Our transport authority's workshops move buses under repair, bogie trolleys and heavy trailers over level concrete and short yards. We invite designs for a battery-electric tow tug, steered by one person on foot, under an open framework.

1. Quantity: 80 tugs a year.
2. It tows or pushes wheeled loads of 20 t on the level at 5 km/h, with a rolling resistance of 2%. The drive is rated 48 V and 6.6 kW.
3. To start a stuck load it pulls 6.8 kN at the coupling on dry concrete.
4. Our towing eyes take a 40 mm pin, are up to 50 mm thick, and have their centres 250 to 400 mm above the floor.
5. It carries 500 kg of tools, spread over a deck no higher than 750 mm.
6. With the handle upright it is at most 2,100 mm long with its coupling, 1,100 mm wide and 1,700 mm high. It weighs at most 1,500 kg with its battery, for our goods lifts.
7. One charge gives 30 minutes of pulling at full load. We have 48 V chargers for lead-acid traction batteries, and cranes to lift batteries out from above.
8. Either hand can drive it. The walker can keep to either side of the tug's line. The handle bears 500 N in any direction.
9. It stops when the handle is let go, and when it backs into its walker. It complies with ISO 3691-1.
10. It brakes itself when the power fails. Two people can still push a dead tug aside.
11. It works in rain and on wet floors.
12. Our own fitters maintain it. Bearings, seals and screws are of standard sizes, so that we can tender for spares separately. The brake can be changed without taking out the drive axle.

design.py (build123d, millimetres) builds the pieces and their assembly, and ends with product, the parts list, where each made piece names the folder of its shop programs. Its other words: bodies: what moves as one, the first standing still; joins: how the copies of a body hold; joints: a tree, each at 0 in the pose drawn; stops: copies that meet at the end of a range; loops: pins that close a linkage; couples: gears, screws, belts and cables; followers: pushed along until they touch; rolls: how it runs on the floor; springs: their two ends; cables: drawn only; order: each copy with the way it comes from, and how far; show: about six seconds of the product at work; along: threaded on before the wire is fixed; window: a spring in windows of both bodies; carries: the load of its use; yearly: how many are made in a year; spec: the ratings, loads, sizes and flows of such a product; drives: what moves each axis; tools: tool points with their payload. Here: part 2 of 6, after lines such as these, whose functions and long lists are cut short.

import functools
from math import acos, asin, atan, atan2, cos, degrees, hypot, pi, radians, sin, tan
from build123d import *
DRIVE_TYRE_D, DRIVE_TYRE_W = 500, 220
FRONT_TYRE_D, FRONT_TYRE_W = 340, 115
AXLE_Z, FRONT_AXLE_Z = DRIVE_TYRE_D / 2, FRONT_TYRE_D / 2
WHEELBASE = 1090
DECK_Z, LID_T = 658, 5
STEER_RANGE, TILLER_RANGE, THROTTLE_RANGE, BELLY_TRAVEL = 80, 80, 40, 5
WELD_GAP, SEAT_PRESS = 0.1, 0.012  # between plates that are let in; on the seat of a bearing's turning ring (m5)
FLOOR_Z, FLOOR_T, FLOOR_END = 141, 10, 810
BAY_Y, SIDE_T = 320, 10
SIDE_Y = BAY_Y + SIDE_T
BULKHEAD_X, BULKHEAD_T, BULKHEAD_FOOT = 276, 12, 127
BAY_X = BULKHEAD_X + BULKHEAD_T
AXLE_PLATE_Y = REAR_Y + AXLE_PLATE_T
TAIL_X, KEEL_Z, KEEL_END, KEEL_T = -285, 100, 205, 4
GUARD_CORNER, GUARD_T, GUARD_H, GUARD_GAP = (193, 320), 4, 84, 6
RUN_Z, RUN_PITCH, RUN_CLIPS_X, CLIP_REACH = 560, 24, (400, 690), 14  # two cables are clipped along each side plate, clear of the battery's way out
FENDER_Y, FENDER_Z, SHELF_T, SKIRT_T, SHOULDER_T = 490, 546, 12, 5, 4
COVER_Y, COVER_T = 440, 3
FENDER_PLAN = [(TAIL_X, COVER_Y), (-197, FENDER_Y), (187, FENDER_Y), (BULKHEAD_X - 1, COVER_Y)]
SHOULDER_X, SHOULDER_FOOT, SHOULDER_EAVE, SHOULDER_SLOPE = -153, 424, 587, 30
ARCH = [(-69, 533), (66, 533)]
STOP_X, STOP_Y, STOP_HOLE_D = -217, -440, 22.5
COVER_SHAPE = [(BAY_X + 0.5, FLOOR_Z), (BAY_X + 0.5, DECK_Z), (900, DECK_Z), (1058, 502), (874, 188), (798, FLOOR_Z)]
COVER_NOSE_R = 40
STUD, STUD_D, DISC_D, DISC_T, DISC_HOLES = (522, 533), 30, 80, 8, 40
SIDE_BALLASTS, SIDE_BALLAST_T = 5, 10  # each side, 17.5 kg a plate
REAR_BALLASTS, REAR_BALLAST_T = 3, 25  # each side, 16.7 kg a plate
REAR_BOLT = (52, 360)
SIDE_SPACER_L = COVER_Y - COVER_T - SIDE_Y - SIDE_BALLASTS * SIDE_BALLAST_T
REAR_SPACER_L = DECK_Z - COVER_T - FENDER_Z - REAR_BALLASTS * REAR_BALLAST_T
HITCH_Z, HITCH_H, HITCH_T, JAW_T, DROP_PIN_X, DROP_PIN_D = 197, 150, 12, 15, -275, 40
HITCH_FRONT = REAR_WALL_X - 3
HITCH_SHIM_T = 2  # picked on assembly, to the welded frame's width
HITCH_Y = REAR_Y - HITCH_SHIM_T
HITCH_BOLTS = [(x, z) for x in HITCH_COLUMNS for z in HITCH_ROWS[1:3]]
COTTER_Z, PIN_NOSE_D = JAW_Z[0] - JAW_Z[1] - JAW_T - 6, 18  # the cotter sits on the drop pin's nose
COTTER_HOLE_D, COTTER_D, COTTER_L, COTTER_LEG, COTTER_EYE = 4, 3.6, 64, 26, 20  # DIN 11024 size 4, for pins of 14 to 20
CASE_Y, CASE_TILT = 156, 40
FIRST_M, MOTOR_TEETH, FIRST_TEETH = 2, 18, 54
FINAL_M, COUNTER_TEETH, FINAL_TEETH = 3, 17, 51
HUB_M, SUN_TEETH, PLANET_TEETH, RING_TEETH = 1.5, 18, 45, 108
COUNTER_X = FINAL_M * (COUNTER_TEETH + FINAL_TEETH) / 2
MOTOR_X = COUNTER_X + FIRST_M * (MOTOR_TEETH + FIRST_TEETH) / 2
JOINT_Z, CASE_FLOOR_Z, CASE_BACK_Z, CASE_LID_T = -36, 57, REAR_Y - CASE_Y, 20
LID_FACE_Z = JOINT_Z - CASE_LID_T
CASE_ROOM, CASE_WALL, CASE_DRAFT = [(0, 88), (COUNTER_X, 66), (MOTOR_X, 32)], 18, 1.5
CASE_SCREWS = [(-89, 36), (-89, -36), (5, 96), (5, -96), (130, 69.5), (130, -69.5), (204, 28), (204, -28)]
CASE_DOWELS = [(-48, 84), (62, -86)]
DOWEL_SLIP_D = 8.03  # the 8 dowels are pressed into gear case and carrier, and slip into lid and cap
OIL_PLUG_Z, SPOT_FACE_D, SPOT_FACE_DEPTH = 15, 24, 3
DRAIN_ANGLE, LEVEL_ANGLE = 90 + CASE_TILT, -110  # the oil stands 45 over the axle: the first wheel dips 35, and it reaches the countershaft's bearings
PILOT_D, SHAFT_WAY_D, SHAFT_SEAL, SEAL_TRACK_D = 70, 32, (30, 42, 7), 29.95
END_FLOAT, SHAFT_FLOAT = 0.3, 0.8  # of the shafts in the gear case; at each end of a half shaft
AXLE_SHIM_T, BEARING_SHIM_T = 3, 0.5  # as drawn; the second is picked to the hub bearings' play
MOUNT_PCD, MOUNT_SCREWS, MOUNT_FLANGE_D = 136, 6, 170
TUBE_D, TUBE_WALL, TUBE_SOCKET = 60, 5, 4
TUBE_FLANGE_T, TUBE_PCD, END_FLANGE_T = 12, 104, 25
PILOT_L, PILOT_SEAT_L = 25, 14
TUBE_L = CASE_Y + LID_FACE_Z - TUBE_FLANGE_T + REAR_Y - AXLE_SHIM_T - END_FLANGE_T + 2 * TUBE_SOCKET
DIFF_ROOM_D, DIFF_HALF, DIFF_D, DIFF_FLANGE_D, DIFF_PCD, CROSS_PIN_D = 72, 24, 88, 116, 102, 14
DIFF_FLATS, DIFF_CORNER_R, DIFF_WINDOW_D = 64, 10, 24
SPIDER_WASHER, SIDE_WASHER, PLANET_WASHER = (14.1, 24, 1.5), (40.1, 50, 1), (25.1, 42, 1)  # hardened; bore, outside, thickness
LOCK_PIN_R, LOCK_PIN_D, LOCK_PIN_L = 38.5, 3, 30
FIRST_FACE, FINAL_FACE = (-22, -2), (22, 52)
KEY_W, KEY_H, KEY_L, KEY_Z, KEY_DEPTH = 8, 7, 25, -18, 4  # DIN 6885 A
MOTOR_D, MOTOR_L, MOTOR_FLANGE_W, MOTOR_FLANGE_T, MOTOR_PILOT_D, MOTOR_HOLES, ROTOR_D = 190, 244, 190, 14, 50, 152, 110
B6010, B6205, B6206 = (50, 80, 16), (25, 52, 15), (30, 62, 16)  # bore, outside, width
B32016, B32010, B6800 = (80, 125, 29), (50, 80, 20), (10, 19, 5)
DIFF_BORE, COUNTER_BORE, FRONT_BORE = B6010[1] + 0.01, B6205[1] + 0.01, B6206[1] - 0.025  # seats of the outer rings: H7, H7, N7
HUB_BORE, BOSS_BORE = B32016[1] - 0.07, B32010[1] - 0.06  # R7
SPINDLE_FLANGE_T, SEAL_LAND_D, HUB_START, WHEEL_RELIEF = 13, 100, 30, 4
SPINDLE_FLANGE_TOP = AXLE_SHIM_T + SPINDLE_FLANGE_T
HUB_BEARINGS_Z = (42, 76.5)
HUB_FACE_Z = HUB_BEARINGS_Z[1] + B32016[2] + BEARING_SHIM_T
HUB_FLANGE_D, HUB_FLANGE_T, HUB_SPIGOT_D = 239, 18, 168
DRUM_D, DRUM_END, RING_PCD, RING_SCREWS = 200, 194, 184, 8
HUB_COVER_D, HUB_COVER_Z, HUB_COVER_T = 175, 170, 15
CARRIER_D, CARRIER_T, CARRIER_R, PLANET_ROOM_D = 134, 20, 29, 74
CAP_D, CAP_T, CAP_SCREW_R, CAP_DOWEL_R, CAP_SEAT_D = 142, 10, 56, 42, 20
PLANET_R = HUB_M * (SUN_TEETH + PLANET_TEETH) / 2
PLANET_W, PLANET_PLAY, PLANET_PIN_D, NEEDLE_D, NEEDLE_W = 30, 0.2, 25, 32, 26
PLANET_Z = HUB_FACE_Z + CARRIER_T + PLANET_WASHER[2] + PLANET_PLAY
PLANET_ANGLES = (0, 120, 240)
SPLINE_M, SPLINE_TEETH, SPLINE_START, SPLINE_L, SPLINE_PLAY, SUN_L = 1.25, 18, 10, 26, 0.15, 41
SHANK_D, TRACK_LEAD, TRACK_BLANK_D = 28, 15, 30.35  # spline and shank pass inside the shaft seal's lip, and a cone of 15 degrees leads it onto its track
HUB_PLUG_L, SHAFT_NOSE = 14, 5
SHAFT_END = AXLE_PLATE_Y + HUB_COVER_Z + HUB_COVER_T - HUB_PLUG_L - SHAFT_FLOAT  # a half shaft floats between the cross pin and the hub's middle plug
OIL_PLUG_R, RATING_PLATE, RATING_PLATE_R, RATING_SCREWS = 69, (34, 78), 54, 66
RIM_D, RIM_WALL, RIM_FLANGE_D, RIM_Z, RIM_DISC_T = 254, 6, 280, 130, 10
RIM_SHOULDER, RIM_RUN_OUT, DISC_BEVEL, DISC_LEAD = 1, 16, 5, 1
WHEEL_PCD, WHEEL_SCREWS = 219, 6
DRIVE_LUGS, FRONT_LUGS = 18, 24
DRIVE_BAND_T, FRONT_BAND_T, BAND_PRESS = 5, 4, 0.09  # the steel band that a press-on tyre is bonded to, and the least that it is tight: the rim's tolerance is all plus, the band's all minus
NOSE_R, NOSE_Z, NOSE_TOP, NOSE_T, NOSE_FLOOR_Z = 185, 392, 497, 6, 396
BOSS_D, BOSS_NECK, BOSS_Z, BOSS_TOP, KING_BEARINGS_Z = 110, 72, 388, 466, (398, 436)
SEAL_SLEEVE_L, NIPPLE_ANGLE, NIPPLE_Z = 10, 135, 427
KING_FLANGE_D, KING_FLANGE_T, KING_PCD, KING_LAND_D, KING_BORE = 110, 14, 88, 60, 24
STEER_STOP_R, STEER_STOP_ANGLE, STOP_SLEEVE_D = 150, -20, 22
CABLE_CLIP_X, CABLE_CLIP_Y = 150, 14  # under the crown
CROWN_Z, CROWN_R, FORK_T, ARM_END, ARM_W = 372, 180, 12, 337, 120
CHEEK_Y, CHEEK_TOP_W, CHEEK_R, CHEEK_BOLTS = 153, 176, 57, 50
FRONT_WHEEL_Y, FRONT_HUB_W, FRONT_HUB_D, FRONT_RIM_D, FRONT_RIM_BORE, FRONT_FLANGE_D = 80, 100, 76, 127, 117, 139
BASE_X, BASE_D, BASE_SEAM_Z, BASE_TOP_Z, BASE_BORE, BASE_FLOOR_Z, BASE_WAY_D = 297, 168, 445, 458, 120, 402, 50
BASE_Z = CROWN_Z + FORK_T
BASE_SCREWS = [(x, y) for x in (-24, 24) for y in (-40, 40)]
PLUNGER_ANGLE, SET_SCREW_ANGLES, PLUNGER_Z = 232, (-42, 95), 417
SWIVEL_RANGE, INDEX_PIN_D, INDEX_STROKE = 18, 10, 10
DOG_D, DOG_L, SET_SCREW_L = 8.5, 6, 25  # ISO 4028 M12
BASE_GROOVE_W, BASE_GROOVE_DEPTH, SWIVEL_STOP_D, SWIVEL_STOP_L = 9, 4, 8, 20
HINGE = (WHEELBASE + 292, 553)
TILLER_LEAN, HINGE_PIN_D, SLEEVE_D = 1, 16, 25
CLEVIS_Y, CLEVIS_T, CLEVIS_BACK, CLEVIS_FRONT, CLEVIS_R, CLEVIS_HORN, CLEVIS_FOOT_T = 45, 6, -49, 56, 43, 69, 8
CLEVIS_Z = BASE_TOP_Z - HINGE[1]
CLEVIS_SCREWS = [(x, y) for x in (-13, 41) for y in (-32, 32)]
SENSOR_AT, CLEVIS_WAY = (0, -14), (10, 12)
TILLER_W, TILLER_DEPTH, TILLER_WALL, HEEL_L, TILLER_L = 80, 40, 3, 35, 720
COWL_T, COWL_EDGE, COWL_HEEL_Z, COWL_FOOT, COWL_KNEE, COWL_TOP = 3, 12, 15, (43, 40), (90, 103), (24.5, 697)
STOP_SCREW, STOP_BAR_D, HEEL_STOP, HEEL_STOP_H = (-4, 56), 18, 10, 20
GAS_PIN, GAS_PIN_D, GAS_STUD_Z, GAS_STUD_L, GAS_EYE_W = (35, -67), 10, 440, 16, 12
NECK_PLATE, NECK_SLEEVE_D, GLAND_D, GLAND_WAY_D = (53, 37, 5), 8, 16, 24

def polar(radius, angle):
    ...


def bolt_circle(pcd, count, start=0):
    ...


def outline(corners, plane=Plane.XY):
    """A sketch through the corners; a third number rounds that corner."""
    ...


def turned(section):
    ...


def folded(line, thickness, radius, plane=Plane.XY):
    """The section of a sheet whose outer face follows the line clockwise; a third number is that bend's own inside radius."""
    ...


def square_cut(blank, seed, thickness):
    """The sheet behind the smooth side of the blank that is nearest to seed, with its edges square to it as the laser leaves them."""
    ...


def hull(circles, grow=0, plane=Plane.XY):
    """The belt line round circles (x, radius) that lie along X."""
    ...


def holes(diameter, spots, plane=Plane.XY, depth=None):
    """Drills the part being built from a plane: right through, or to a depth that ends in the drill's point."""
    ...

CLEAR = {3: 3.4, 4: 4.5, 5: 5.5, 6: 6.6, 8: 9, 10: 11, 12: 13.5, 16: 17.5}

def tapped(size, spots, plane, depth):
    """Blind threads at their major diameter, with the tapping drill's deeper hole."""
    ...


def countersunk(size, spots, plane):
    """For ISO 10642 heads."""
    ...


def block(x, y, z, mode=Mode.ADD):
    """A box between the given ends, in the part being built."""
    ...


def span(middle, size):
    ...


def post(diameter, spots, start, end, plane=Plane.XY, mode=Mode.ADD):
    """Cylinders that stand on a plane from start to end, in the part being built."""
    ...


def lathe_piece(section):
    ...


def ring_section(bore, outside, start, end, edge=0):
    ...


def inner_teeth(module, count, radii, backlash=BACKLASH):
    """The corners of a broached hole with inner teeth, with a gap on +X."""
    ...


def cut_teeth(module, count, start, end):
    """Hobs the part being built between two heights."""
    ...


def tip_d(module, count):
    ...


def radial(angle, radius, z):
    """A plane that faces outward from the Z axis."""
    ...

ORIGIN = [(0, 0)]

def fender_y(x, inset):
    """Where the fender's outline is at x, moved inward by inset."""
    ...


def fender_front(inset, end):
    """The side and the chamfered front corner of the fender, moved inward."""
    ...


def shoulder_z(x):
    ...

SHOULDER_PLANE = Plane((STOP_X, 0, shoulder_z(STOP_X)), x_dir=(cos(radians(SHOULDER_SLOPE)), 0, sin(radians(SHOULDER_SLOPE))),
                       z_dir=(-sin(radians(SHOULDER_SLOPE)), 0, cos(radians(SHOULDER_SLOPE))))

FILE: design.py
@functools.cache
def make_left_skirt():
    crest = TAIL_X + (DECK_Z - SHOULDER_EAVE) / tan(radians(SHOULDER_SLOPE))
    with BuildPart() as blank:
        extrude(folded(FENDER_PLAN, SKIRT_T, 6), DECK_Z + 10)
        extrude(outline([(TAIL_X - 9, shoulder_z(TAIL_X - 9)), (crest, DECK_Z), (SHOULDER_X, DECK_Z), (SHOULDER_X, FENDER_Z), (BAY_X, FENDER_Z),
                         (BAY_X, SHOULDER_FOOT - 8), *ARCH[::-1], (TAIL_X - 9, SHOULDER_FOOT - 4)], Plane.XZ), -600, mode=Mode.INTERSECT)
    with BuildPart() as skirt:
        add(square_cut(blank.part, (0, FENDER_Y, FENDER_Z - 5), SKIRT_T))
    return skirt.part


def make_right_skirt():
    return mirror(make_left_skirt(), Plane.XZ)


@functools.cache
def make_left_shoulder():
    line = [(TAIL_X, SHOULDER_FOOT + 4), (TAIL_X, SHOULDER_EAVE), (SHOULDER_X, shoulder_z(SHOULDER_X)), (SHOULDER_X, FENDER_Z)]
    inset, back, knee = SKIRT_T + WELD_GAP, TAIL_X + 5, FENDER_PLAN[1][0] + 4
    with BuildPart() as blank:
        extrude(folded(line, SHOULDER_T, 4, Plane.XZ), -FENDER_Y)
        extrude(outline([(TAIL_X - 1, AXLE_PLATE_Y), (TAIL_X - 1, fender_y(TAIL_X + 2, inset)), (back, fender_y(TAIL_X + 2, inset)),
                         (knee, FENDER_Y - inset), (0, FENDER_Y - inset), (0, AXLE_PLATE_Y)]), 700, mode=Mode.INTERSECT)
    with BuildPart() as shoulder:
        add(square_cut(blank.part, (TAIL_X, SIDE_Y, SHOULDER_EAVE - 50), SHOULDER_T))
    return shoulder.part


def make_right_shoulder():
    with BuildPart() as shoulder:
        add(make_left_shoulder().mirror(Plane.XZ))
        post(STOP_HOLE_D, [(0, STOP_Y)], -SHOULDER_T, 0, SHOULDER_PLANE, Mode.SUBTRACT)
    return shoulder.part


UPPER_BACK, UPPER_INNER = SHOULDER_X + 3, AXLE_PLATE_Y + 1
UPPER_BAND_H = DECK_Z - COVER_T - FENDER_Z


def make_upper_cover_top():
    with BuildPart() as top:
        extrude(outline([(UPPER_BACK, UPPER_INNER), (UPPER_BACK, FENDER_Y, 6), (*FENDER_PLAN[2], 6), FENDER_PLAN[3], (FENDER_PLAN[3][0], UPPER_INNER)]), COVER_T / 2, both=True)
        holes(CLEAR[12], [REAR_BOLT])
    return top.part


def make_upper_cover_band():
    with BuildPart() as band:
        extrude(folded([(UPPER_BACK, UPPER_INNER), (UPPER_BACK, FENDER_Y), *FENDER_PLAN[2:]], COVER_T, 3), UPPER_BAND_H / 2, both=True)
    return band.part


def make_cable_guard():
    """Keeps the rear ballast from the cables, where they turn on the fender."""
    x, y = GUARD_CORNER
    with BuildPart() as guard:
        extrude(folded([(x, AXLE_PLATE_Y + GUARD_GAP), (x, y), (BULKHEAD_X - GUARD_GAP, y)], GUARD_T, 4), GUARD_H / 2, both=True)
    return guard.part


def make_rear_ballast():
    back, inner, front = UPPER_BACK + 7, AXLE_PLATE_Y + 3, BULKHEAD_X - 4
    x, y = GUARD_CORNER[0] - GUARD_GAP, GUARD_CORNER[1] + GUARD_GAP
    with BuildPart() as plate:
        extrude(outline([(back, inner, 8), (back, FENDER_Y - 7, 8), *fender_front(7, front), (front, y, 8), (x, y, 12), (x, inner, 8)]), REAR_BALLAST_T / 2, both=True)
        holes(14, [REAR_BOLT])
    return plate.part


REAR_SPACER, SIDE_SPACER = ring_section(14, 40, 0, REAR_SPACER_L, 0.5), ring_section(STUD_D + 1, 60, 0, SIDE_SPACER_L, 0.5)


def make_rear_spacer():
    return lathe_piece(REAR_SPACER)


def make_side_spacer():
    return lathe_piece(SIDE_SPACER)


def make_side_cover_face():
    radii = [(), (6,), (6,), (COVER_NOSE_R,), (6,), ()]
    with BuildPart() as face:
        extrude(outline([(*corner, *radius) for corner, radius in zip(COVER_SHAPE, radii)], Plane.XZ), COVER_T / 2, both=True)
        holes(CLEAR[16], [STUD], Plane.XZ)
    return face.part


SIDE_BAND_W = COVER_Y - COVER_T - SIDE_Y - 0.5


def make_side_cover_band():
    line = [*COVER_SHAPE[:3], (*COVER_SHAPE[3], COVER_NOSE_R - COVER_T), *COVER_SHAPE[4:]]
    with BuildPart() as band:
        extrude(folded(line, COVER_T, 3, Plane.XZ), SIDE_BAND_W / 2, both=True)
    return band.part


def make_side_ballast():
    back, front, top = BAY_X + 8, BAY_X + 478, FLOOR_Z + 490
    with BuildPart() as plate:
        extrude(outline([(back, FLOOR_Z, 15), (front, FLOOR_Z, 15), (front, top, 15), (back, top, 15)], Plane.XZ), SIDE_BALLAST_T / 2, both=True)
        holes(STUD_D + 1, [STUD], Plane.XZ)
        with BuildSketch(Plane.XZ), Locations((STUD[0], top - 40)):
            SlotOverall(120, 32)  # hand hold
        extrude(amount=SIDE_BALLAST_T, both=True, mode=Mode.SUBTRACT)
    return plate.part


STUD_L, DISC_STUB = COVER_Y - COVER_T - SIDE_Y - 4, 34
BALLAST_STUD = [(0, -SIDE_T), (STUD_D - 6, -SIDE_T, 1), (STUD_D - 6, 0), (STUD_D, 0), (STUD_D, STUD_L, 2), (0, STUD_L)]
DISC = [(0, -DISC_STUB), (16, -DISC_STUB, 1.5), (16, -4), (13, -4), (13, 0), (DISC_D, 0, 0.5), (DISC_D, DISC_T, 1.5), (0, DISC_T)]


def make_ballast_stud():
    with BuildPart() as stud:
        revolve(turned(BALLAST_STUD), Axis.Z)
        tapped(16, ORIGIN, Plane.XY.offset(STUD_L), 34)
    return stud.part


def make_retaining_disc():
    with BuildPart() as disc:
        revolve(turned(DISC), Axis.Z)
        holes(7, bolt_circle(DISC_HOLES, 2))  # for a pin spanner
    return disc.part


# ======== Hitch ========

def hitch_side(thickness):
    with BuildPart() as side:
        extrude(outline([(TAIL_X, HITCH_Z, 8), (HITCH_FRONT, HITCH_Z, 4), (HITCH_FRONT, HITCH_Z + HITCH_H, 4), (TAIL_X, HITCH_Z + HITCH_H, 8)], Plane.XZ), thickness / 2, both=True)
        holes(CLEAR[16], HITCH_BOLTS, Plane.XZ)
    return side.part


def make_hitch_cheek():
    return hitch_side(HITCH_T)


def make_hitch_shim():
    return hitch_side(HITCH_SHIM_T)


def make_hitch_jaw():
    half = [(HITCH_FRONT - 2, HITCH_Y - HITCH_T), (-255, HITCH_Y - HITCH_T), (-262, 110, 40), (DROP_PIN_X - 48, 42, 30)]
    with BuildPart() as jaw:
        extrude(outline(half + [(x, -y, *r) for x, y, *r in half[::-1]]), JAW_T)
        holes(DROP_PIN_D + 0.6, [(DROP_PIN_X, 0)])
    return jaw.part


PIN_SHOULDER_Z = COTTER_Z + COTTER_HOLE_D
DROP_PIN = [(0, -160), (PIN_NOSE_D, -160, 3), (PIN_NOSE_D, PIN_SHOULDER_Z), (DROP_PIN_D, PIN_SHOULDER_Z, 5), (DROP_PIN_D, 0), (62, 0, 2), (62, 14, 3), (0, 14)]


def make_drop_pin():
    with BuildPart() as pin:
        revolve(turned(DROP_PIN), Axis.Z)
        holes(COTTER_HOLE_D, [(0, COTTER_Z)], Plane.XZ)
    return pin.part


# ======== Transaxle ========

# The machined faces of case, lid, tube flange and motor are closed with flange sealant, and the screws whose holes reach the oil with thread sealant
JOINT_PLANE = Plane((0, 0, JOINT_Z), x_dir=(1, 0, 0), z_dir=(0, 0, -1))
CASE_JOINT_SCREWS, CASE_JOINT_DOWELS = ([(x, -y) for x, y in spots] for spots in (CASE_SCREWS, CASE_DOWELS))
MOTOR_SCREWS = [(u * MOTOR_HOLES / 2, v * MOTOR_HOLES / 2) for u in (-1, 1) for v in (-1, 1)]
CASE_OUTER_R, LID_SEATS = CASE_ROOM[0][1] + CASE_WALL, (B6010[2] + END_FLOAT, B6205[2] + END_FLOAT)
FLANK_ANGLE = -degrees(acos((CASE_ROOM[0][1] - CASE_ROOM[1][1]) / COUNTER_X))
# Drain, level plug, and the breather, through which the case is filled: x of the wall's centre, angle, radius
OIL_PORTS = [(0, DRAIN_ANGLE, CASE_OUTER_R), (0, LEVEL_ANGLE, CASE_OUTER_R), (COUNTER_X, FLANK_ANGLE, CASE_ROOM[1][1] + CASE_WALL)]
OIL_PORT_PLANES = [Plane(Pos(x, 0, 0) * radial(angle, radius, OIL_PLUG_Z).location) for x, angle, radius in OIL_PORTS]


def case_section(wall, z):
    return hull(CASE_ROOM, wall - (z - JOINT_Z) * tan(radians(CASE_DRAFT)), Plane.XY.offset(z))


def case_casting(stock=0):
    """The outside of the gear case as it is poured, with stock on its two flat faces, and the room in it."""
    with BuildPart() as outside:
        loft([case_section(CASE_WALL, JOINT_Z - stock), case_section(CASE_WALL, CASE_BACK_Z + stock)], ruled=True)
    with BuildPart() as room:
        loft([case_section(0, JOINT_Z - stock), case_section(0, CASE_FLOOR_Z)], ruled=True)
        fillet(room.edges().group_by(Axis.Z)[-1], 4)
    return outside.part, room.part


def make_gear_case():
    outside, room = case_casting()
    with BuildPart() as case:
        add(outside)
        add(room, mode=Mode.SUBTRACT)
        post(DIFF_BORE, ORIGIN, CASE_FLOOR_Z, CASE_FLOOR_Z + B6010[2], mode=Mode.SUBTRACT)
        post(COUNTER_BORE, [(COUNTER_X, 0)], CASE_FLOOR_Z, CASE_FLOOR_Z + B6205[2], mode=Mode.SUBTRACT)
        post(B6205[1] - 10, [(COUNTER_X, 0)], CASE_FLOOR_Z, CASE_FLOOR_Z + B6205[2] + 1, mode=Mode.SUBTRACT)
        with Locations((0, 0, CASE_BACK_Z)):
            CounterSinkHole(PILOT_D / 2, PILOT_D / 2 + 1, counter_sink_angle=90)  # leads in the spindle's O-ring
        holes(12, bolt_circle(MOUNT_PCD, MOUNT_SCREWS))
        tapped(8, CASE_JOINT_SCREWS, JOINT_PLANE, 19)
        holes(8, CASE_JOINT_DOWELS, JOINT_PLANE, 16)
        for port in OIL_PORT_PLANES:
            post(16, ORIGIN, -CASE_WALL - 4, 2, port, Mode.SUBTRACT)
            post(SPOT_FACE_D, ORIGIN, -SPOT_FACE_DEPTH, 2, port, Mode.SUBTRACT)
    return case.part


def make_gear_case_lid():
    face = Plane((0, 0, LID_FACE_Z), x_dir=(1, 0, 0), z_dir=(0, 0, -1))
    half, end = MOTOR_FLANGE_W / 2, MOTOR_X + MOTOR_FLANGE_W / 2
    with BuildPart() as lid:
        with BuildSketch(Plane.XY.offset(LID_FACE_Z)):
            Circle(CASE_OUTER_R)
            add(outline([(0, CASE_OUTER_R), (end, half, 19), (end, -half, 19), (0, -CASE_OUTER_R)]))
        extrude(amount=CASE_LID_T, dir=(0, 0, 1))
        post(DIFF_BORE, ORIGIN, JOINT_Z - LID_SEATS[0], JOINT_Z, mode=Mode.SUBTRACT)
        post(COUNTER_BORE, [(COUNTER_X, 0)], JOINT_Z - LID_SEATS[1], JOINT_Z, mode=Mode.SUBTRACT)
        post(B6205[1] - 10, [(COUNTER_X, 0)], JOINT_Z - LID_SEATS[1] - 1, JOINT_Z, mode=Mode.SUBTRACT)
        holes(PILOT_D, ORIGIN)
        holes(MOTOR_PILOT_D, [(MOTOR_X, 0)])
        holes(10, bolt_circle(TUBE_PCD, 4, 45) + [(MOTOR_X + x, y) for x, y in MOTOR_SCREWS])
        holes(DOWEL_SLIP_D, CASE_DOWELS)
        countersunk(8, CASE_JOINT_SCREWS, face)
    return lid.part


# The flanges are faced, spigoted and drilled once they are welded to the tube, so that they stand in line
TUBE_FLANGE = [(40, -3), (PILOT_D - 0.05, -3, 0.5), (PILOT_D - 0.05, 0), (130, 0, 0.5), (130, TUBE_FLANGE_T, 1), (TUBE_D + 0.2, TUBE_FLANGE_T, 0.5),
               (TUBE_D + 0.2, TUBE_FLANGE_T - TUBE_SOCKET), (40, TUBE_FLANGE_T - TUBE_SOCKET)]
END_FLANGE = [(PILOT_D, 0, 1), (MOUNT_FLANGE_D, 0, 0.5), (MOUNT_FLANGE_D, END_FLANGE_T, 1), (TUBE_D + 0.2, END_FLANGE_T, 0.5),
              (TUBE_D + 0.2, END_FLANGE_T - TUBE_SOCKET), (40, END_FLANGE_T - TUBE_SOCKET), (40, PILOT_SEAT_L), (PILOT_D, PILOT_SEAT_L)]


def make_axle_tube():
    return lathe_piece(ring_section(TUBE_D - 2 * TUBE_WALL, TUBE_D, 0, TUBE_L))


def make_tube_flange():
    with BuildPart() as flange:
        revolve(turned(TUBE_FLANGE), Axis.Z)
        holes(CLEAR[10], bolt_circle(TUBE_PCD, 4, 45))
    return flange.part


def make_end_flange():
    with BuildPart() as flange:
        revolve(turned(END_FLANGE), Axis.Z)
        holes(12, bolt_circle(MOUNT_PCD, MOUNT_SCREWS))
    return flange.part


def make_axle_shim():
    with BuildPart() as shim:
        revolve(turned(ring_section(PILOT_D + 1, MOUNT_FLANGE_D, 0, AXLE_SHIM_T)), Axis.Z)
        holes(CLEAR[12], bolt_circle(MOUNT_PCD, MOUNT_SCREWS))
    return shim.part


SIDE_HUB_D, SIDE_HUB_END, DIFF_SEAT, COUNTER_SEAT = 40, SPLINE_START + SPLINE_L, B6010[0] + SEAT_PRESS, B6205[0] + SEAT_PRESS
DIFF_CUP = [(SHAFT_WAY_D, JOINT_Z - B6010[2], 0.5), (DIFF_SEAT, JOINT_Z - B6010[2], 1), (DIFF_SEAT, JOINT_Z), (57, JOINT_Z), (57, JOINT_Z + 2), (DIFF_D, JOINT_Z + 2, 2),
            (DIFF_D, DIFF_HALF - 10), (DIFF_FLANGE_D - 0.04, DIFF_HALF - 10, 0.5), (DIFF_FLANGE_D - 0.04, DIFF_HALF, 0.5), (DIFF_FLATS, DIFF_HALF, 0.5),
            (DIFF_FLATS, -DIFF_HALF), (SIDE_HUB_D, -DIFF_HALF, 0.5), (SIDE_HUB_D, -SIDE_HUB_END - 2), (SHAFT_WAY_D, -SIDE_HUB_END - 2)]
FINAL_WHEEL = [(DIFF_FLANGE_D, FINAL_FACE[0], 0.3), (tip_d(FINAL_M, FINAL_TEETH), FINAL_FACE[0]), (tip_d(FINAL_M, FINAL_TEETH), FINAL_FACE[1]), (57, FINAL_FACE[1]),
               (57, CASE_FLOOR_Z), (DIFF_SEAT, CASE_FLOOR_Z), (DIFF_SEAT, CASE_FLOOR_Z + B6010[2], 1), (SHAFT_WAY_D, CASE_FLOOR_Z + B6010[2], 0.5),
               (SHAFT_WAY_D, SIDE_HUB_END + 2), (SIDE_HUB_D, SIDE_HUB_END + 2), (SIDE_HUB_D, DIFF_HALF, 0.5), (DIFF_FLANGE_D, DIFF_HALF)]
CROSS_PIN = [(0, -DIFF_D / 2 + 1), (CROSS_PIN_D - 0.02, -DIFF_D / 2 + 1, 1), (CROSS_PIN_D - 0.02, DIFF_D / 2 - 1, 1), (0, DIFF_D / 2 - 1)]
PINION_FACE = (FINAL_FACE[0] - 1, FINAL_FACE[1] + 1)
COUNTERSHAFT = [(0, JOINT_Z - B6205[2]), (COUNTER_SEAT, JOINT_Z - B6205[2], 1), (COUNTER_SEAT, FIRST_FACE[1]), (34, FIRST_FACE[1]), (34, PINION_FACE[0]),
                (tip_d(FINAL_M, COUNTER_TEETH), PINION_FACE[0]), (tip_d(FINAL_M, COUNTER_TEETH), PINION_FACE[1]), (31, PINION_FACE[1]), (31, CASE_FLOOR_Z),
                (COUNTER_SEAT, CASE_FLOOR_Z), (COUNTER_SEAT, CASE_FLOOR_Z + B6205[2], 1), (0, CASE_FLOOR_Z + B6205[2])]
FIRST_BORE, KEYWAY_TO = B6205[0] + 0.03, B6205[0] / 2 + 3.3
FIRST_WHEEL = [(FIRST_BORE, JOINT_Z + 2, 0.5), (46, JOINT_Z + 2, 1), (46, FIRST_FACE[0]), (tip_d(FIRST_M, FIRST_TEETH), FIRST_FACE[0]),
               (tip_d(FIRST_M, FIRST_TEETH), FIRST_FACE[1]), (FIRST_BORE, FIRST_FACE[1], 1)]


def differential_room():
    """Round, with a flat thrust seat for each spider gear."""
    with BuildSketch(Plane.XY.offset(DIFF_HALF)) as room:
        Circle(DIFF_ROOM_D / 2)
        Rectangle(DIFF_FLATS, 2 * DIFF_ROOM_D, mode=Mode.INTERSECT)
        fillet(room.vertices(), DIFF_CORNER_R)
    return room.sketch


def make_differential_cup():
    with BuildPart() as cup:
        revolve(turned(DIFF_CUP), Axis.Z)
        extrude(differential_room(), 2 * DIFF_HALF, dir=(0, 0, -1), mode=Mode.SUBTRACT)
        holes(CROSS_PIN_D, ORIGIN, Plane.YZ)
        holes(DIFF_WINDOW_D, ORIGIN, Plane.XZ)  # for the oil
        post(LOCK_PIN_D + 0.1, [(LOCK_PIN_R, 0)], 0, DIFF_HALF, mode=Mode.SUBTRACT)  # the final wheel shuts the lock pin in
        holes(CLEAR[8], bolt_circle(DIFF_PCD, 6, 30))
    return cup.part


def make_final_wheel():
    with BuildPart() as wheel:
        revolve(turned(FINAL_WHEEL), Axis.Z)
        cut_teeth(FINAL_M, FINAL_TEETH, *FINAL_FACE)
        holes(8, bolt_circle(DIFF_PCD, 6, 30))
    return wheel.part


def make_cross_pin():
    with BuildPart() as pin:
        revolve(turned(CROSS_PIN), Axis.Z)
        holes(LOCK_PIN_D + 0.2, [(0, LOCK_PIN_R)], Plane.YZ)
    return pin.part


def make_countershaft():
    with BuildPart() as shaft:
        revolve(turned(COUNTERSHAFT), Axis.Z)
        cut_teeth(FINAL_M, COUNTER_TEETH, *PINION_FACE)
        with BuildSketch(radial(0, B6205[0] / 2 - KEY_DEPTH, KEY_Z)):
            SlotOverall(KEY_L, KEY_W)
        extrude(amount=KEY_H, mode=Mode.SUBTRACT)
    return shaft.part


def make_first_wheel():
    with BuildPart() as wheel:
        revolve(turned(FIRST_WHEEL), Axis.Z)
        cut_teeth(FIRST_M, FIRST_TEETH, *FIRST_FACE)
        block((0, KEYWAY_TO), (-KEY_W / 2, KEY_W / 2), (JOINT_Z, 0), Mode.SUBTRACT)
    return wheel.part

def half_shaft_section(length, ground=True):
    """From the middle of the differential: spline, shank, the seal's lead-in and track, and the sun gear. Spline and sun have a neck for the hob."""
    spline, spline_neck, tip, neck = tip_d(SPLINE_M, SPLINE_TEETH), 19, tip_d(HUB_M, SUN_TEETH), 22
    start, sun, (lead, land_end) = CROSS_PIN_D / 2 + SHAFT_FLOAT, length - SHAFT_NOSE, half_shaft_land(length)
    on_cone = lambda diameter: (diameter, lead + (diameter - SHANK_D) / 2 / tan(radians(TRACK_LEAD)))
    track = [on_cone(SEAL_TRACK_D), (SEAL_TRACK_D, land_end), (TRACK_BLANK_D, land_end)] if ground else [on_cone(TRACK_BLANK_D)]
    return [(0, start), (14, start, 0.5), (14, SPLINE_START, 0.8), (spline, SPLINE_START, 1.5), (spline, SIDE_HUB_END), (spline_neck, SIDE_HUB_END), (spline_neck, SIDE_HUB_END + 16),
            (spline, SIDE_HUB_END + 20), (SHANK_D, SIDE_HUB_END + 26), on_cone(SHANK_D), *track, (TRACK_BLANK_D, sun - SUN_L - 21), (tip, sun - SUN_L - 20),
            (neck, sun - SUN_L - 16), (neck, sun - SUN_L), (tip, sun - SUN_L), (tip, sun), (14, sun, 0.8), (14, length, 1), (0, length)]


def half_shaft_teeth(length):
    """Module, count and ends of the sun and of the spline."""
    return [(HUB_M, SUN_TEETH, length - SHAFT_NOSE - SUN_L, length - SHAFT_NOSE), (SPLINE_M, SPLINE_TEETH, SPLINE_START, SIDE_HUB_END)]


def half_shaft_land(length):
    """Where the spindle's seal runs, with its lead-in."""
    return span(length - SHAFT_END + AXLE_PLATE_Y - PILOT_L + SHAFT_SEAL[2] / 2, 24)


def half_shaft(length):
    with BuildPart() as shaft:
        revolve(turned(half_shaft_section(length)), Axis.Z)
        for teeth in half_shaft_teeth(length):
            cut_teeth(*teeth)
    return shaft.part


def make_short_half_shaft():
    return half_shaft(SHAFT_END - CASE_Y)


def make_long_half_shaft():
    return half_shaft(SHAFT_END + CASE_Y)


# ======== Planetary hubs: the carrier stands still and the ring gear turns the wheel ========

CARRIER_SCREWS, CARRIER_DOWELS = bolt_circle(2 * CARRIER_R, 3, 30), bolt_circle(2 * CARRIER_R, 3, 90)
PLANET_SPOTS = [polar(PLANET_R, angle) for angle in PLANET_ANGLES]
CARRIER_TOP, HUB_COVER_TOP = HUB_FACE_Z + CARRIER_T, HUB_COVER_Z + HUB_COVER_T
HUB_PLUGS, RATING_HOLES = [(0, 0), (-OIL_PLUG_R, 0)], [(0, -RATING_SCREWS / 2), (0, RATING_SCREWS / 2)]
CAP_Z, LEG_ANGLE = PLANET_Z + PLANET_W + PLANET_PLAY + PLANET_WASHER[2], 60
CAP_SCREWS, CAP_DOWELS = bolt_circle(2 * CAP_SCREW_R, 3, LEG_ANGLE), bolt_circle(2 * CAP_DOWEL_R, 3, LEG_ANGLE)
PILOT_END = -PILOT_L
PILOT_GROOVE, HUB_GROOVE, COVER_GROOVE = PILOT_END + 1.6, HUB_FACE_Z + 2.5, HUB_COVER_Z + 5
O_GROOVES = {2: (2.7, 1.5), 3: (3.8, 2.5)}  # cord: width and depth, for a squeeze of 25 and 17%


def o_ring_groove(bore, play, z, cord=3):
    width, depth = O_GROOVES[cord]
    return [(bore - play, z), (bore - 2 * depth, z), (bore - 2 * depth, z + width), (bore - play, z + width)]


def relieved(diameter, shoulder):
    """The start of a ground seat, with a run-out for the wheel at its shoulder."""
    return [(diameter - 1, shoulder), (diameter - 1, shoulder + WHEEL_RELIEF), (diameter, shoulder + WHEEL_RELIEF)]


# A seal in each spindle keeps the gear case's oil from the hub, which is filled to its middle plug
SPINDLE = [(SHAFT_WAY_D, PILOT_END + SHAFT_SEAL[2], 0.5), (SHAFT_SEAL[1], PILOT_END + SHAFT_SEAL[2]), (SHAFT_SEAL[1], PILOT_END, 0.5),
           (PILOT_D - 0.05, PILOT_END, 0.5), *o_ring_groove(PILOT_D, 0.05, PILOT_GROOVE, 2), (PILOT_D - 0.05, AXLE_SHIM_T), (MOUNT_FLANGE_D, AXLE_SHIM_T, 0.5),
           (MOUNT_FLANGE_D, SPINDLE_FLANGE_TOP, 1), *relieved(SEAL_LAND_D, SPINDLE_FLANGE_TOP), (SEAL_LAND_D, HUB_BEARINGS_Z[0], 1.5), *relieved(B32016[0], HUB_BEARINGS_Z[0]),
           (B32016[0], HUB_FACE_Z, 1), (SHAFT_WAY_D, HUB_FACE_Z, 0.5)]
HUB = [(HUB_BORE, HUB_START, 1), (152, HUB_START, 2), (152, HUB_FACE_Z - HUB_FLANGE_T), (HUB_FLANGE_D, HUB_FACE_Z - HUB_FLANGE_T, 1), (HUB_FLANGE_D, HUB_FACE_Z, 1),
       (HUB_SPIGOT_D - 0.15, HUB_FACE_Z), *o_ring_groove(HUB_SPIGOT_D, 0.15, HUB_GROOVE), (HUB_SPIGOT_D - 0.15, HUB_FACE_Z + 9, 1), (140, HUB_FACE_Z + 9, 1), (140, HUB_FACE_Z),
       (HUB_BORE, HUB_FACE_Z, 1), (HUB_BORE, HUB_BEARINGS_Z[1]), (113, HUB_BEARINGS_Z[1]), (113, HUB_BEARINGS_Z[0] + B32016[2]), (HUB_BORE, HUB_BEARINGS_Z[0] + B32016[2])]
RING_BORE, RING_FACE, CLIP_T, CLIP_D = HUB_M * (RING_TEETH - 2), (HUB_FACE_Z + 10, HUB_COVER_Z), 2.5, HUB_COVER_D + 3.2  # snap ring SB 175
COVER_LEAD, COVER_LEAD_ANGLE = 0.8, 20  # leads the cover's O-ring out of the snap ring's groove into the bore
RING_TOOTH_CORNERS = inner_teeth(HUB_M, RING_TEETH, (RING_BORE / 2 + 0.1, HUB_M * (RING_TEETH / 2 + 1.25)))  # straight flanks, within 0.06 of the involute
RING = [(HUB_SPIGOT_D, HUB_FACE_Z, 1), (DRUM_D, HUB_FACE_Z, 0.5), (DRUM_D, DRUM_END, 5), (HUB_COVER_D, DRUM_END, 1.5), (HUB_COVER_D, HUB_COVER_TOP + CLIP_T + 0.15),
        (CLIP_D, HUB_COVER_TOP + CLIP_T + 0.15), (CLIP_D, HUB_COVER_TOP), (HUB_COVER_D + 2 * COVER_LEAD, HUB_COVER_TOP),
        (HUB_COVER_D, HUB_COVER_TOP - COVER_LEAD / tan(radians(COVER_LEAD_ANGLE))), (HUB_COVER_D, HUB_COVER_Z),
        (RING_BORE, HUB_COVER_Z), (RING_BORE, RING_FACE[0]), (HUB_SPIGOT_D, RING_FACE[0])]
HUB_COVER = [(0, HUB_COVER_Z), (HUB_COVER_D - 0.06, HUB_COVER_Z, 1), *o_ring_groove(HUB_COVER_D, 0.06, COVER_GROOVE), (HUB_COVER_D - 0.06, HUB_COVER_TOP, 0.3), (0, HUB_COVER_TOP)]
CARRIER = [(SHAFT_WAY_D + 1, HUB_FACE_Z, 0.5), (96, HUB_FACE_Z), (96, HUB_FACE_Z + 2), (CARRIER_D, HUB_FACE_Z + 2, 0.5), (CARRIER_D, CAP_Z, 0.5), (SHAFT_WAY_D + 1, CAP_Z, 0.5)]
PIN_STEP_Z, PIN_END_Z = CAP_Z - 0.1, CAP_Z + CAP_T - 0.5  # its two steps shut it in between carrier and cap
PLANET_PIN = [(0, HUB_FACE_Z + 3), (PLANET_PIN_D - 0.95, HUB_FACE_Z + 3, 1), (PLANET_PIN_D - 0.95, CARRIER_TOP), (PLANET_PIN_D - 0.01, CARRIER_TOP),
              (PLANET_PIN_D - 0.01, PIN_STEP_Z, 0.4), (CAP_SEAT_D - 0.03, PIN_STEP_Z), (CAP_SEAT_D - 0.03, PIN_END_Z, 1), (0, PIN_END_Z)]
PLANET_BORE = NEEDLE_D - 0.03  # N6
PLANET = [(PLANET_BORE, 0, 0.5), (tip_d(HUB_M, PLANET_TEETH), 0), (tip_d(HUB_M, PLANET_TEETH), PLANET_W), (PLANET_BORE, PLANET_W, 0.5)]


def make_spindle():
    with BuildPart() as spindle:
        revolve(turned(SPINDLE), Axis.Z)
        holes(CLEAR[12], bolt_circle(MOUNT_PCD, MOUNT_SCREWS))
        tapped(10, CARRIER_SCREWS, Plane.XY.offset(HUB_FACE_Z), 25)
        holes(12, CARRIER_DOWELS, Plane.XY.offset(HUB_FACE_Z), 19)
    return spindle.part


def make_wheel_hub():
    with BuildPart() as hub:
        revolve(turned(HUB), Axis.Z)
        holes(10, bolt_circle(WHEEL_PCD, WHEEL_SCREWS))
        holes(CLEAR[8], bolt_circle(RING_PCD, RING_SCREWS, 15))
    return hub.part


def make_ring_gear():
    foot = Plane((0, 0, HUB_FACE_Z), x_dir=(1, 0, 0), z_dir=(0, 0, -1))
    with BuildPart() as ring:
        revolve(turned(RING), Axis.Z)
        extrude(outline(RING_TOOTH_CORNERS, Plane.XY.offset(RING_FACE[0])), RING_FACE[1] - RING_FACE[0], mode=Mode.SUBTRACT)
        tapped(8, bolt_circle(RING_PCD, RING_SCREWS, -15), foot, 21)
    return ring.part


def make_hub_cover():
    with BuildPart() as cover:
        revolve(turned(HUB_COVER), Axis.Z)
        holes(20, HUB_PLUGS)  # M20 x 1.5
        tapped(3, [(RATING_PLATE_R + x, y) for x, y in RATING_HOLES], Plane.XY.offset(HUB_COVER_TOP), 7)
    return cover.part


def make_rating_plate():
    with BuildPart() as plate:
        with BuildSketch():
            RectangleRounded(*RATING_PLATE, 1.5)
        extrude(amount=1)
        holes(CLEAR[3], RATING_HOLES)
    return plate.part


def make_planet_carrier():
    """Three legs stand between the planets and carry the cap. With the cap off, the planets slide from their pins and bare its screws."""
    with BuildPart() as carrier:
        revolve(turned(CARRIER), Axis.Z)
        post(PLANET_ROOM_D, PLANET_SPOTS, CARRIER_TOP, CAP_Z, mode=Mode.SUBTRACT)
        holes(PLANET_PIN_D - 1, PLANET_SPOTS)
        holes(12, CARRIER_DOWELS)
        holes(CLEAR[10], CARRIER_SCREWS)
        post(18, CARRIER_SCREWS, CARRIER_TOP - 11, CARRIER_TOP, mode=Mode.SUBTRACT)
        tapped(8, CAP_SCREWS, Plane.XY.offset(CAP_Z), 19)
        holes(8, CAP_DOWELS, Plane.XY.offset(CAP_Z), 12)
    return carrier.part


def make_carrier_cap():
    with BuildPart() as cap:
        revolve(turned(ring_section(SHAFT_WAY_D + 1, CAP_D, 0, CAP_T)), Axis.Z)
        holes(CAP_SEAT_D, PLANET_SPOTS)
        holes(DOWEL_SLIP_D, CAP_DOWELS)
        countersunk(8, CAP_SCREWS, Plane.XY.offset(CAP_T))
    return cap.part


def make_planet_pin():
    return lathe_piece(PLANET_PIN)


def make_planet():
    with BuildPart() as planet:
        revolve(turned(PLANET), Axis.Z)
        cut_teeth(HUB_M, PLANET_TEETH, 0, PLANET_W)
    return planet.part


# ======== Wheels ========

# Each rim has one flange, on the outside: the tyre's band is pressed on from the inside, over a bare seat that is turned after welding
RIM_BORE, RIM_HALF = RIM_D - 2 * RIM_WALL, DRIVE_TYRE_W / 2 - RIM_WALL
FRONT_HALF = FRONT_HUB_W / 2
FRONT_SEAT_HALF = FRONT_HALF - 5
DISC_SEAT_D, DISC_SEAT_Z, RIM_SEAT_END = RIM_BORE + 2 * RIM_SHOULDER, HUB_FACE_Z + RIM_DISC_T - RIM_Z, RIM_HALF - RIM_RUN_OUT
RIM_BARREL = [(DISC_SEAT_D, -RIM_HALF), (RIM_D, -RIM_HALF, 2), (RIM_D, RIM_SEAT_END), (RIM_D - 1, RIM_SEAT_END), (RIM_D - 1, RIM_HALF), (RIM_BORE, RIM_HALF),
              (RIM_BORE, DISC_SEAT_Z), (DISC_SEAT_D, DISC_SEAT_Z)]
RIM_DISC = [(DRUM_D + 0.4, 0, DISC_LEAD), (DISC_SEAT_D - 0.4, 0, DISC_BEVEL), (DISC_SEAT_D - 0.4, RIM_DISC_T), (DRUM_D + 0.4, RIM_DISC_T, DISC_LEAD)]
FRONT_RIM = [(FRONT_RIM_BORE, -FRONT_HALF, 1), (FRONT_RIM_D, -FRONT_HALF, 3), (FRONT_RIM_D, FRONT_SEAT_HALF),
             (FRONT_FLANGE_D, FRONT_SEAT_HALF), (FRONT_FLANGE_D, FRONT_HALF, 1), (FRONT_RIM_BORE, FRONT_HALF, 1)]
FRONT_HUB = [(FRONT_BORE, -FRONT_HALF, 0.5), (FRONT_HUB_D, -FRONT_HALF, 1), (FRONT_HUB_D, FRONT_HALF, 1), (FRONT_BORE, FRONT_HALF, 0.5), (FRONT_BORE, FRONT_HALF - B6206[2]),
             (55, FRONT_HALF - B6206[2]), (55, B6206[2] - FRONT_HALF), (FRONT_BORE, B6206[2] - FRONT_HALF)]


def make_rim_barrel():
    return lathe_piece(RIM_BARREL)


def make_rim_flange():
    return lathe_piece(ring_section(RIM_BORE, RIM_FLANGE_D, 0, RIM_WALL))


def make_rim_disc():
    """Lies on the barrel's shoulder. Its one weld fills the bevel and is faced with it, so none stands at the hub's flange or the screws' heads."""
    with BuildPart() as disc:
        revolve(turned(RIM_DISC), Axis.Z)
        holes(CLEAR[10], bolt_circle(WHEEL_PCD, WHEEL_SCREWS))
    return disc.part


def make_front_rim():
    return lathe_piece(FRONT_RIM)


def make_front_disc():
    return lathe_piece(ring_section(FRONT_HUB_D + 0.4, FRONT_RIM_BORE - 0.4, -4, 4))


def make_front_hub():
    return lathe_piece(FRONT_HUB)


def tyre_band(rim, thickness, half):
    return lathe_piece(ring_section(rim - BAND_PRESS, rim + 2 * thickness, -half, half))


def tyre(side_wall, diameter, lugs, groove, depth):
    """A solid tyre from one side wall (radius, half width) and the plan of a tread groove; the grooves of the two shoulders alternate."""
    with BuildPart() as body:
        revolve(outline([*side_wall, *[(r, -z, *more) for r, z, *more in side_wall[::-1]]], Plane.XZ), Axis.Z)
        grooves = [outline([(side * z, y) for z, y in groove], radial(360 * (k + (side > 0) / 2 + 0.5) / lugs, diameter / 2 - depth, 0))
                   for k in range(lugs) for side in (-1, 1)]
        extrude([sketch.face() for sketch in grooves], depth + 3, mode=Mode.SUBTRACT)
    return body.part


def make_drive_tyre():
    half, radius = DRIVE_TYRE_W / 2, DRIVE_TYRE_D / 2
    wall = [(RIM_D / 2 + DRIVE_BAND_T, RIM_HALF), (RIM_FLANGE_D / 2 + 1, RIM_HALF), (152, half - 2), (154, half + 1), (168, half + 1), (171, half - 1), (184, half), (187, half + 2),
            (212, half + 1), (215, half - 1), (238, half - 3, 20), (radius, half - 12, 8)]
    return tyre(wall, DRIVE_TYRE_D, DRIVE_LUGS, [(-8, 0), (18, -10), (half + 5, -16), (half + 5, 16), (18, 10)], 7)


def make_front_tyre():
    half, radius = FRONT_TYRE_W / 2, FRONT_TYRE_D / 2
    wall = [(FRONT_RIM_D / 2 + FRONT_BAND_T, FRONT_SEAT_HALF), (FRONT_FLANGE_D / 2 + 1, FRONT_SEAT_HALF), (82, half - 10), (84, half - 3), (110, half, 80), (130, half - 1), (131, half - 2),
            (167, half - 8, 10), (radius, half - 34, 30)]
    return tyre(wall, FRONT_TYRE_D, FRONT_LUGS, [(6, -8), (half + 5, -12), (half + 5, 12), (6, 8)], 10)


# ======== Fork and tiller base ========

STEER_STOP = polar(STEER_STOP_R, STEER_STOP_ANGLE)
KING_CONE_TOP = KING_BEARINGS_Z[1] + B32010[2]
KING_NUT_Z, KING_NUT_H = KING_CONE_TOP + SEAL_SLEEVE_L, 14
SEAL_SLEEVE = ring_section(B32010[0] + 0.1, KING_LAND_D, 0, SEAL_SLEEVE_L, 0.8)
KINGPIN = [(KING_BORE, CROWN_Z - KING_FLANGE_T, 3), (KING_FLANGE_D, CROWN_Z - KING_FLANGE_T, 1), (KING_FLANGE_D, CROWN_Z, 0.5), (KING_LAND_D, CROWN_Z),
           (KING_LAND_D, KING_BEARINGS_Z[0], 1), (B32010[0], KING_BEARINGS_Z[0]), (B32010[0], KING_NUT_Z - 6), (47.5, KING_NUT_Z - 6), (47.5, KING_NUT_Z - 2),
           (B32010[0], KING_NUT_Z - 2), (B32010[0], KING_NUT_Z + KING_NUT_H + 1, 1.2), (KING_BORE, KING_NUT_Z + KING_NUT_H + 1, 3)]  # M50 x 1.5 at the top
AXLE_CARRIER_T, FRONT_AXLE_HALF = 15, CHEEK_Y - 0.5  # the axle is short, so that its bolts clamp the sleeves and the inner rings
COLLAR_HALF, CARRIER_Y = FRONT_WHEEL_Y - FRONT_HALF, CHEEK_Y - AXLE_CARRIER_T
FRONT_AXLE = [(0, -FRONT_AXLE_HALF), (B6206[0], -FRONT_AXLE_HALF, 1), (B6206[0], FRONT_AXLE_HALF, 1), (0, FRONT_AXLE_HALF)]  # ground bar, h6
STOP_SLEEVE_TOP, STOP_HOLE = NOSE_FLOOR_Z + FLOOR_T + 1, 12.5
STOP_SLEEVE = ring_section(STOP_HOLE, STOP_SLEEVE_D, 0, STOP_SLEEVE_TOP - BASE_Z, 0.3)
CLIP_SCREWS = [(CABLE_CLIP_X, side * (CABLE_CLIP_Y + CLIP_REACH)) for side in (-1, 1)]
MIDDLE_SLEEVE = ring_section(B6206[0] + 0.5, 38, -COLLAR_HALF, COLLAR_HALF, 0.3)
INNER_SLEEVE = ring_section(B6206[0] + 0.5, 38, 0, FRONT_HUB_W - 2 * B6206[2], 0.3)
OUTER_SLEEVE = ring_section(B6206[0] + 0.5, 38, 0, CARRIER_Y - FRONT_WHEEL_Y - FRONT_HALF, 0.3)
BASE_CUP = [(BASE_WAY_D, BASE_Z, 1), (BASE_D, BASE_Z, 2), (BASE_D, BASE_SEAM_Z, 1.5), (BASE_BORE, BASE_SEAM_Z, 1), (BASE_BORE, BASE_FLOOR_Z), (BASE_WAY_D, BASE_FLOOR_Z, 1)]
GROOVE_D, (GROOVE_LOW, GROOVE_HIGH) = BASE_BORE - 2 * BASE_GROOVE_DEPTH, span(PLUNGER_Z, BASE_GROOVE_W)
BASE_TOP = [(BASE_WAY_D, BASE_FLOOR_Z, 1), (BASE_BORE - 0.08, BASE_FLOOR_Z, 1), (BASE_BORE - 0.08, GROOVE_LOW), (GROOVE_D, GROOVE_LOW), (GROOVE_D, GROOVE_HIGH), (BASE_BORE - 0.08, GROOVE_HIGH),
            (BASE_BORE - 0.08, BASE_SEAM_Z + 1), (BASE_D, BASE_SEAM_Z + 1, 1.5), (BASE_D, BASE_TOP_Z, 1.5), (BASE_WAY_D, BASE_TOP_Z, 1)]
# The points of two set screws lie in the groove and keep the greased top in the cup; a pin in the groove meets one of them at each end of the swivel
DOG_TIP_R = GROOVE_D / 2 + 0.3
DOG_REACH = SWIVEL_RANGE + degrees(atan(DOG_D / 2 / DOG_TIP_R) + asin(SWIVEL_STOP_D / 2 / DOG_TIP_R))
SWIVEL_STOP_ANGLES = (SET_SCREW_ANGLES[0] + DOG_REACH, SET_SCREW_ANGLES[1] - DOG_REACH)
INDEX_ANGLES, INDEX_DEPTH = [PLUNGER_ANGLE + step * SWIVEL_RANGE for step in (-1, 0, 1)], INDEX_STROKE + 2
CROWN_SCREWS, CROWN_UNDERSIDE = [(BASE_X + x, y) for x, y in BASE_SCREWS], Plane((0, 0, 0), x_dir=(1, 0, 0), z_dir=(0, 0, -1))
BASE_TOP_SCREWS = [(HINGE[0] - WHEELBASE - BASE_X + x, y) for x, y in CLEVIS_SCREWS]


def make_fork_crown():
    wing = CHEEK_Y + FORK_T + 7
    with BuildPart() as crown:
        with BuildSketch():
            Circle(CROWN_R)
            RectangleRounded(CHEEK_TOP_W + 12, 2 * wing, 6)
            with Locations((ARM_END / 2, 0)):
                RectangleRounded(ARM_END, ARM_W, 8)
        extrude(amount=FORK_T)
        holes(KING_LAND_D + 0.4, ORIGIN)
        holes(10, bolt_circle(KING_PCD, 6, 30))
        holes(STOP_HOLE, [STEER_STOP])
        holes(5, CLIP_SCREWS)
        countersunk(10, CROWN_SCREWS, CROWN_UNDERSIDE)
        holes(34, [(BASE_X + 3, 0)])  # cable way
    return crown.part


def make_fork_cheek():
    height, half = CROWN_Z - FRONT_AXLE_Z, CHEEK_TOP_W / 2
    touch = polar(CHEEK_R, degrees(atan2(height, half) - acos(CHEEK_R / hypot(height, half))))
    with BuildPart() as cheek:
        with BuildSketch(Plane.XZ):
            with BuildLine():
                Polyline(touch, (half, height), (-half, height), (-touch[0], touch[1]))
                ThreePointArc((-touch[0], touch[1]), (0, -CHEEK_R), touch)
            make_face()
        extrude(amount=FORK_T / 2, both=True)
        holes(CLEAR[16], [(0, 0), (0, CHEEK_BOLTS)], Plane.XZ)
    return cheek.part


def make_fork_rib():
    with BuildPart() as rib:
        extrude(outline([(82, 0), (82, -48, 5), (99, -48, 5), (103, -25, 16), (242, -25, 10), (276, -3), (276, 0)], Plane.XZ), FORK_T / 2, both=True)
    return rib.part


def make_kingpin():
    with BuildPart() as pin:
        revolve(turned(KINGPIN), Axis.Z)
        holes(CLEAR[10], bolt_circle(KING_PCD, 6, 30))
    return pin.part


def make_front_axle():
    with BuildPart() as axle:
        revolve(turned(FRONT_AXLE), Axis.Z)
        for end in (1, -1):
            tapped(16, ORIGIN, Plane((0, 0, end * FRONT_AXLE_HALF), z_dir=(0, 0, end)), 30)
    return axle.part


def make_axle_carrier():
    with BuildPart() as carrier:
        with BuildSketch(Plane.XZ), Locations((0, CHEEK_BOLTS / 2)):
            SlotCenterToCenter(CHEEK_BOLTS, 56, rotation=90)
        extrude(amount=AXLE_CARRIER_T / 2, both=True)
        holes(B6206[0] + 0.3, ORIGIN, Plane.XZ)
        holes(16, [(0, CHEEK_BOLTS)], Plane.XZ)
    return carrier.part


def make_inner_sleeve():
    return lathe_piece(INNER_SLEEVE)


def make_middle_sleeve():
    return lathe_piece(MIDDLE_SLEEVE)


def make_outer_sleeve():
    return lathe_piece(OUTER_SLEEVE)


def make_stop_sleeve():
    return lathe_piece(STOP_SLEEVE)


def make_seal_sleeve():
    """Under the kingpin's nut; the upper seal runs on it."""
    return lathe_piece(SEAL_SLEEVE)


def make_base_cup():
    wall = (BASE_D - BASE_BORE) / 2 + 2
    with BuildPart() as cup:
        revolve(turned(BASE_CUP), Axis.Z)
        holes(10, BASE_SCREWS)
        post(16, ORIGIN, -wall, 1, radial(PLUNGER_ANGLE, BASE_D / 2, PLUNGER_Z), Mode.SUBTRACT)
        for angle in SET_SCREW_ANGLES:
            post(12, ORIGIN, -wall, 1, radial(angle, BASE_D / 2, PLUNGER_Z), Mode.SUBTRACT)
    return cup.part


def make_base_top():
    with BuildPart() as top:
        revolve(turned(BASE_TOP), Axis.Z)
        tapped(8, BASE_TOP_SCREWS, Plane.XY.offset(BASE_TOP_Z), 16)
        for angle in INDEX_ANGLES:
            holes(INDEX_PIN_D + 0.2, ORIGIN, radial(angle, BASE_BORE / 2, PLUNGER_Z), INDEX_DEPTH)
        for angle in SWIVEL_STOP_ANGLES:
            holes(SWIVEL_STOP_D, ORIGIN, radial(angle, BASE_BORE / 2, PLUNGER_Z), SWIVEL_STOP_L + 1)
    return top.part


# ======== Tiller ========

def leant(point, angle):
    """A point (x, z) of the tiller after it has swung forward about the hinge."""
    return polar(hypot(*point), degrees(atan2(point[1], point[0])) - angle)


CLEVIS_OUT, CLEVIS_WEB = CLEVIS_Y + CLEVIS_T, CLEVIS_BACK + CLEVIS_T
HORN_X = leant(STOP_SCREW, TILLER_LEAN)[0] - 8  # the head of the stop screw lies against it
HEEL_TURN = radians(TILLER_LEAN + TILLER_RANGE)
HEEL_STOP_Z = (TILLER_DEPTH / 2 + (CLEVIS_WEB + HEEL_STOP) * cos(HEEL_TURN)) / sin(HEEL_TURN)
COWL_SLOPE = atan2(COWL_KNEE[0] - COWL_TOP[0], COWL_TOP[1] - COWL_KNEE[1])


def cowl_face(z):
    """The cowl's front at a height; X runs up it."""
    return Plane((COWL_KNEE[0] - (z - COWL_KNEE[1]) * tan(COWL_SLOPE), 0, z), x_dir=(-sin(COWL_SLOPE), 0, cos(COWL_SLOPE)), z_dir=(cos(COWL_SLOPE), 0, sin(COWL_SLOPE)))


def make_clevis():
    plan = [(CLEVIS_FRONT, -CLEVIS_OUT), (CLEVIS_BACK, -CLEVIS_OUT), (CLEVIS_BACK, CLEVIS_OUT), (CLEVIS_FRONT, CLEVIS_OUT)]
    with BuildPart() as clevis:
        extrude(folded(plan, CLEVIS_T, 8, Plane.XY.offset(CLEVIS_Z)), CLEVIS_HORN - CLEVIS_Z)
        extrude(outline([(HORN_X, CLEVIS_HORN + 1), (HORN_X, CLEVIS_R, 3), (CLEVIS_R, CLEVIS_R, CLEVIS_R - 1), (CLEVIS_R, -18, 3), (CLEVIS_FRONT + 1, -24),
                         (CLEVIS_FRONT + 1, CLEVIS_HORN + 1)], Plane.XZ), CLEVIS_OUT, both=True, mode=Mode.SUBTRACT)
        holes(HINGE_PIN_D, ORIGIN, Plane.XZ)
        holes(GAS_PIN_D, [GAS_PIN], Plane.XZ)
        with BuildSketch(Plane.YZ.offset(CLEVIS_BACK)), Locations((0, -62)):
            SlotOverall(30, 14, rotation=90)
        extrude(amount=CLEVIS_T, mode=Mode.SUBTRACT)
    return clevis.part


def make_clevis_foot():
    half = [(CLEVIS_WEB + WELD_GAP, CLEVIS_Y - WELD_GAP, 9), (CLEVIS_FRONT, CLEVIS_Y - WELD_GAP)]
    with BuildPart() as foot:
        extrude(outline(half + [(x, -y, *r) for x, y, *r in half[::-1]]), CLEVIS_FOOT_T)
        holes(CLEAR[8], CLEVIS_SCREWS)
        holes(12, [SENSOR_AT])  # M12 x 1
        holes(GLAND_D, [CLEVIS_WAY])  # M16 x 1.5
    return foot.part


HEEL_STOP_L = 2 * (CLEVIS_Y - 9)


def make_heel_stop():
    with BuildPart() as stop:
        block((0, HEEL_STOP), (-HEEL_STOP_L / 2, HEEL_STOP_L / 2), (0, HEEL_STOP_H))
    return stop.part
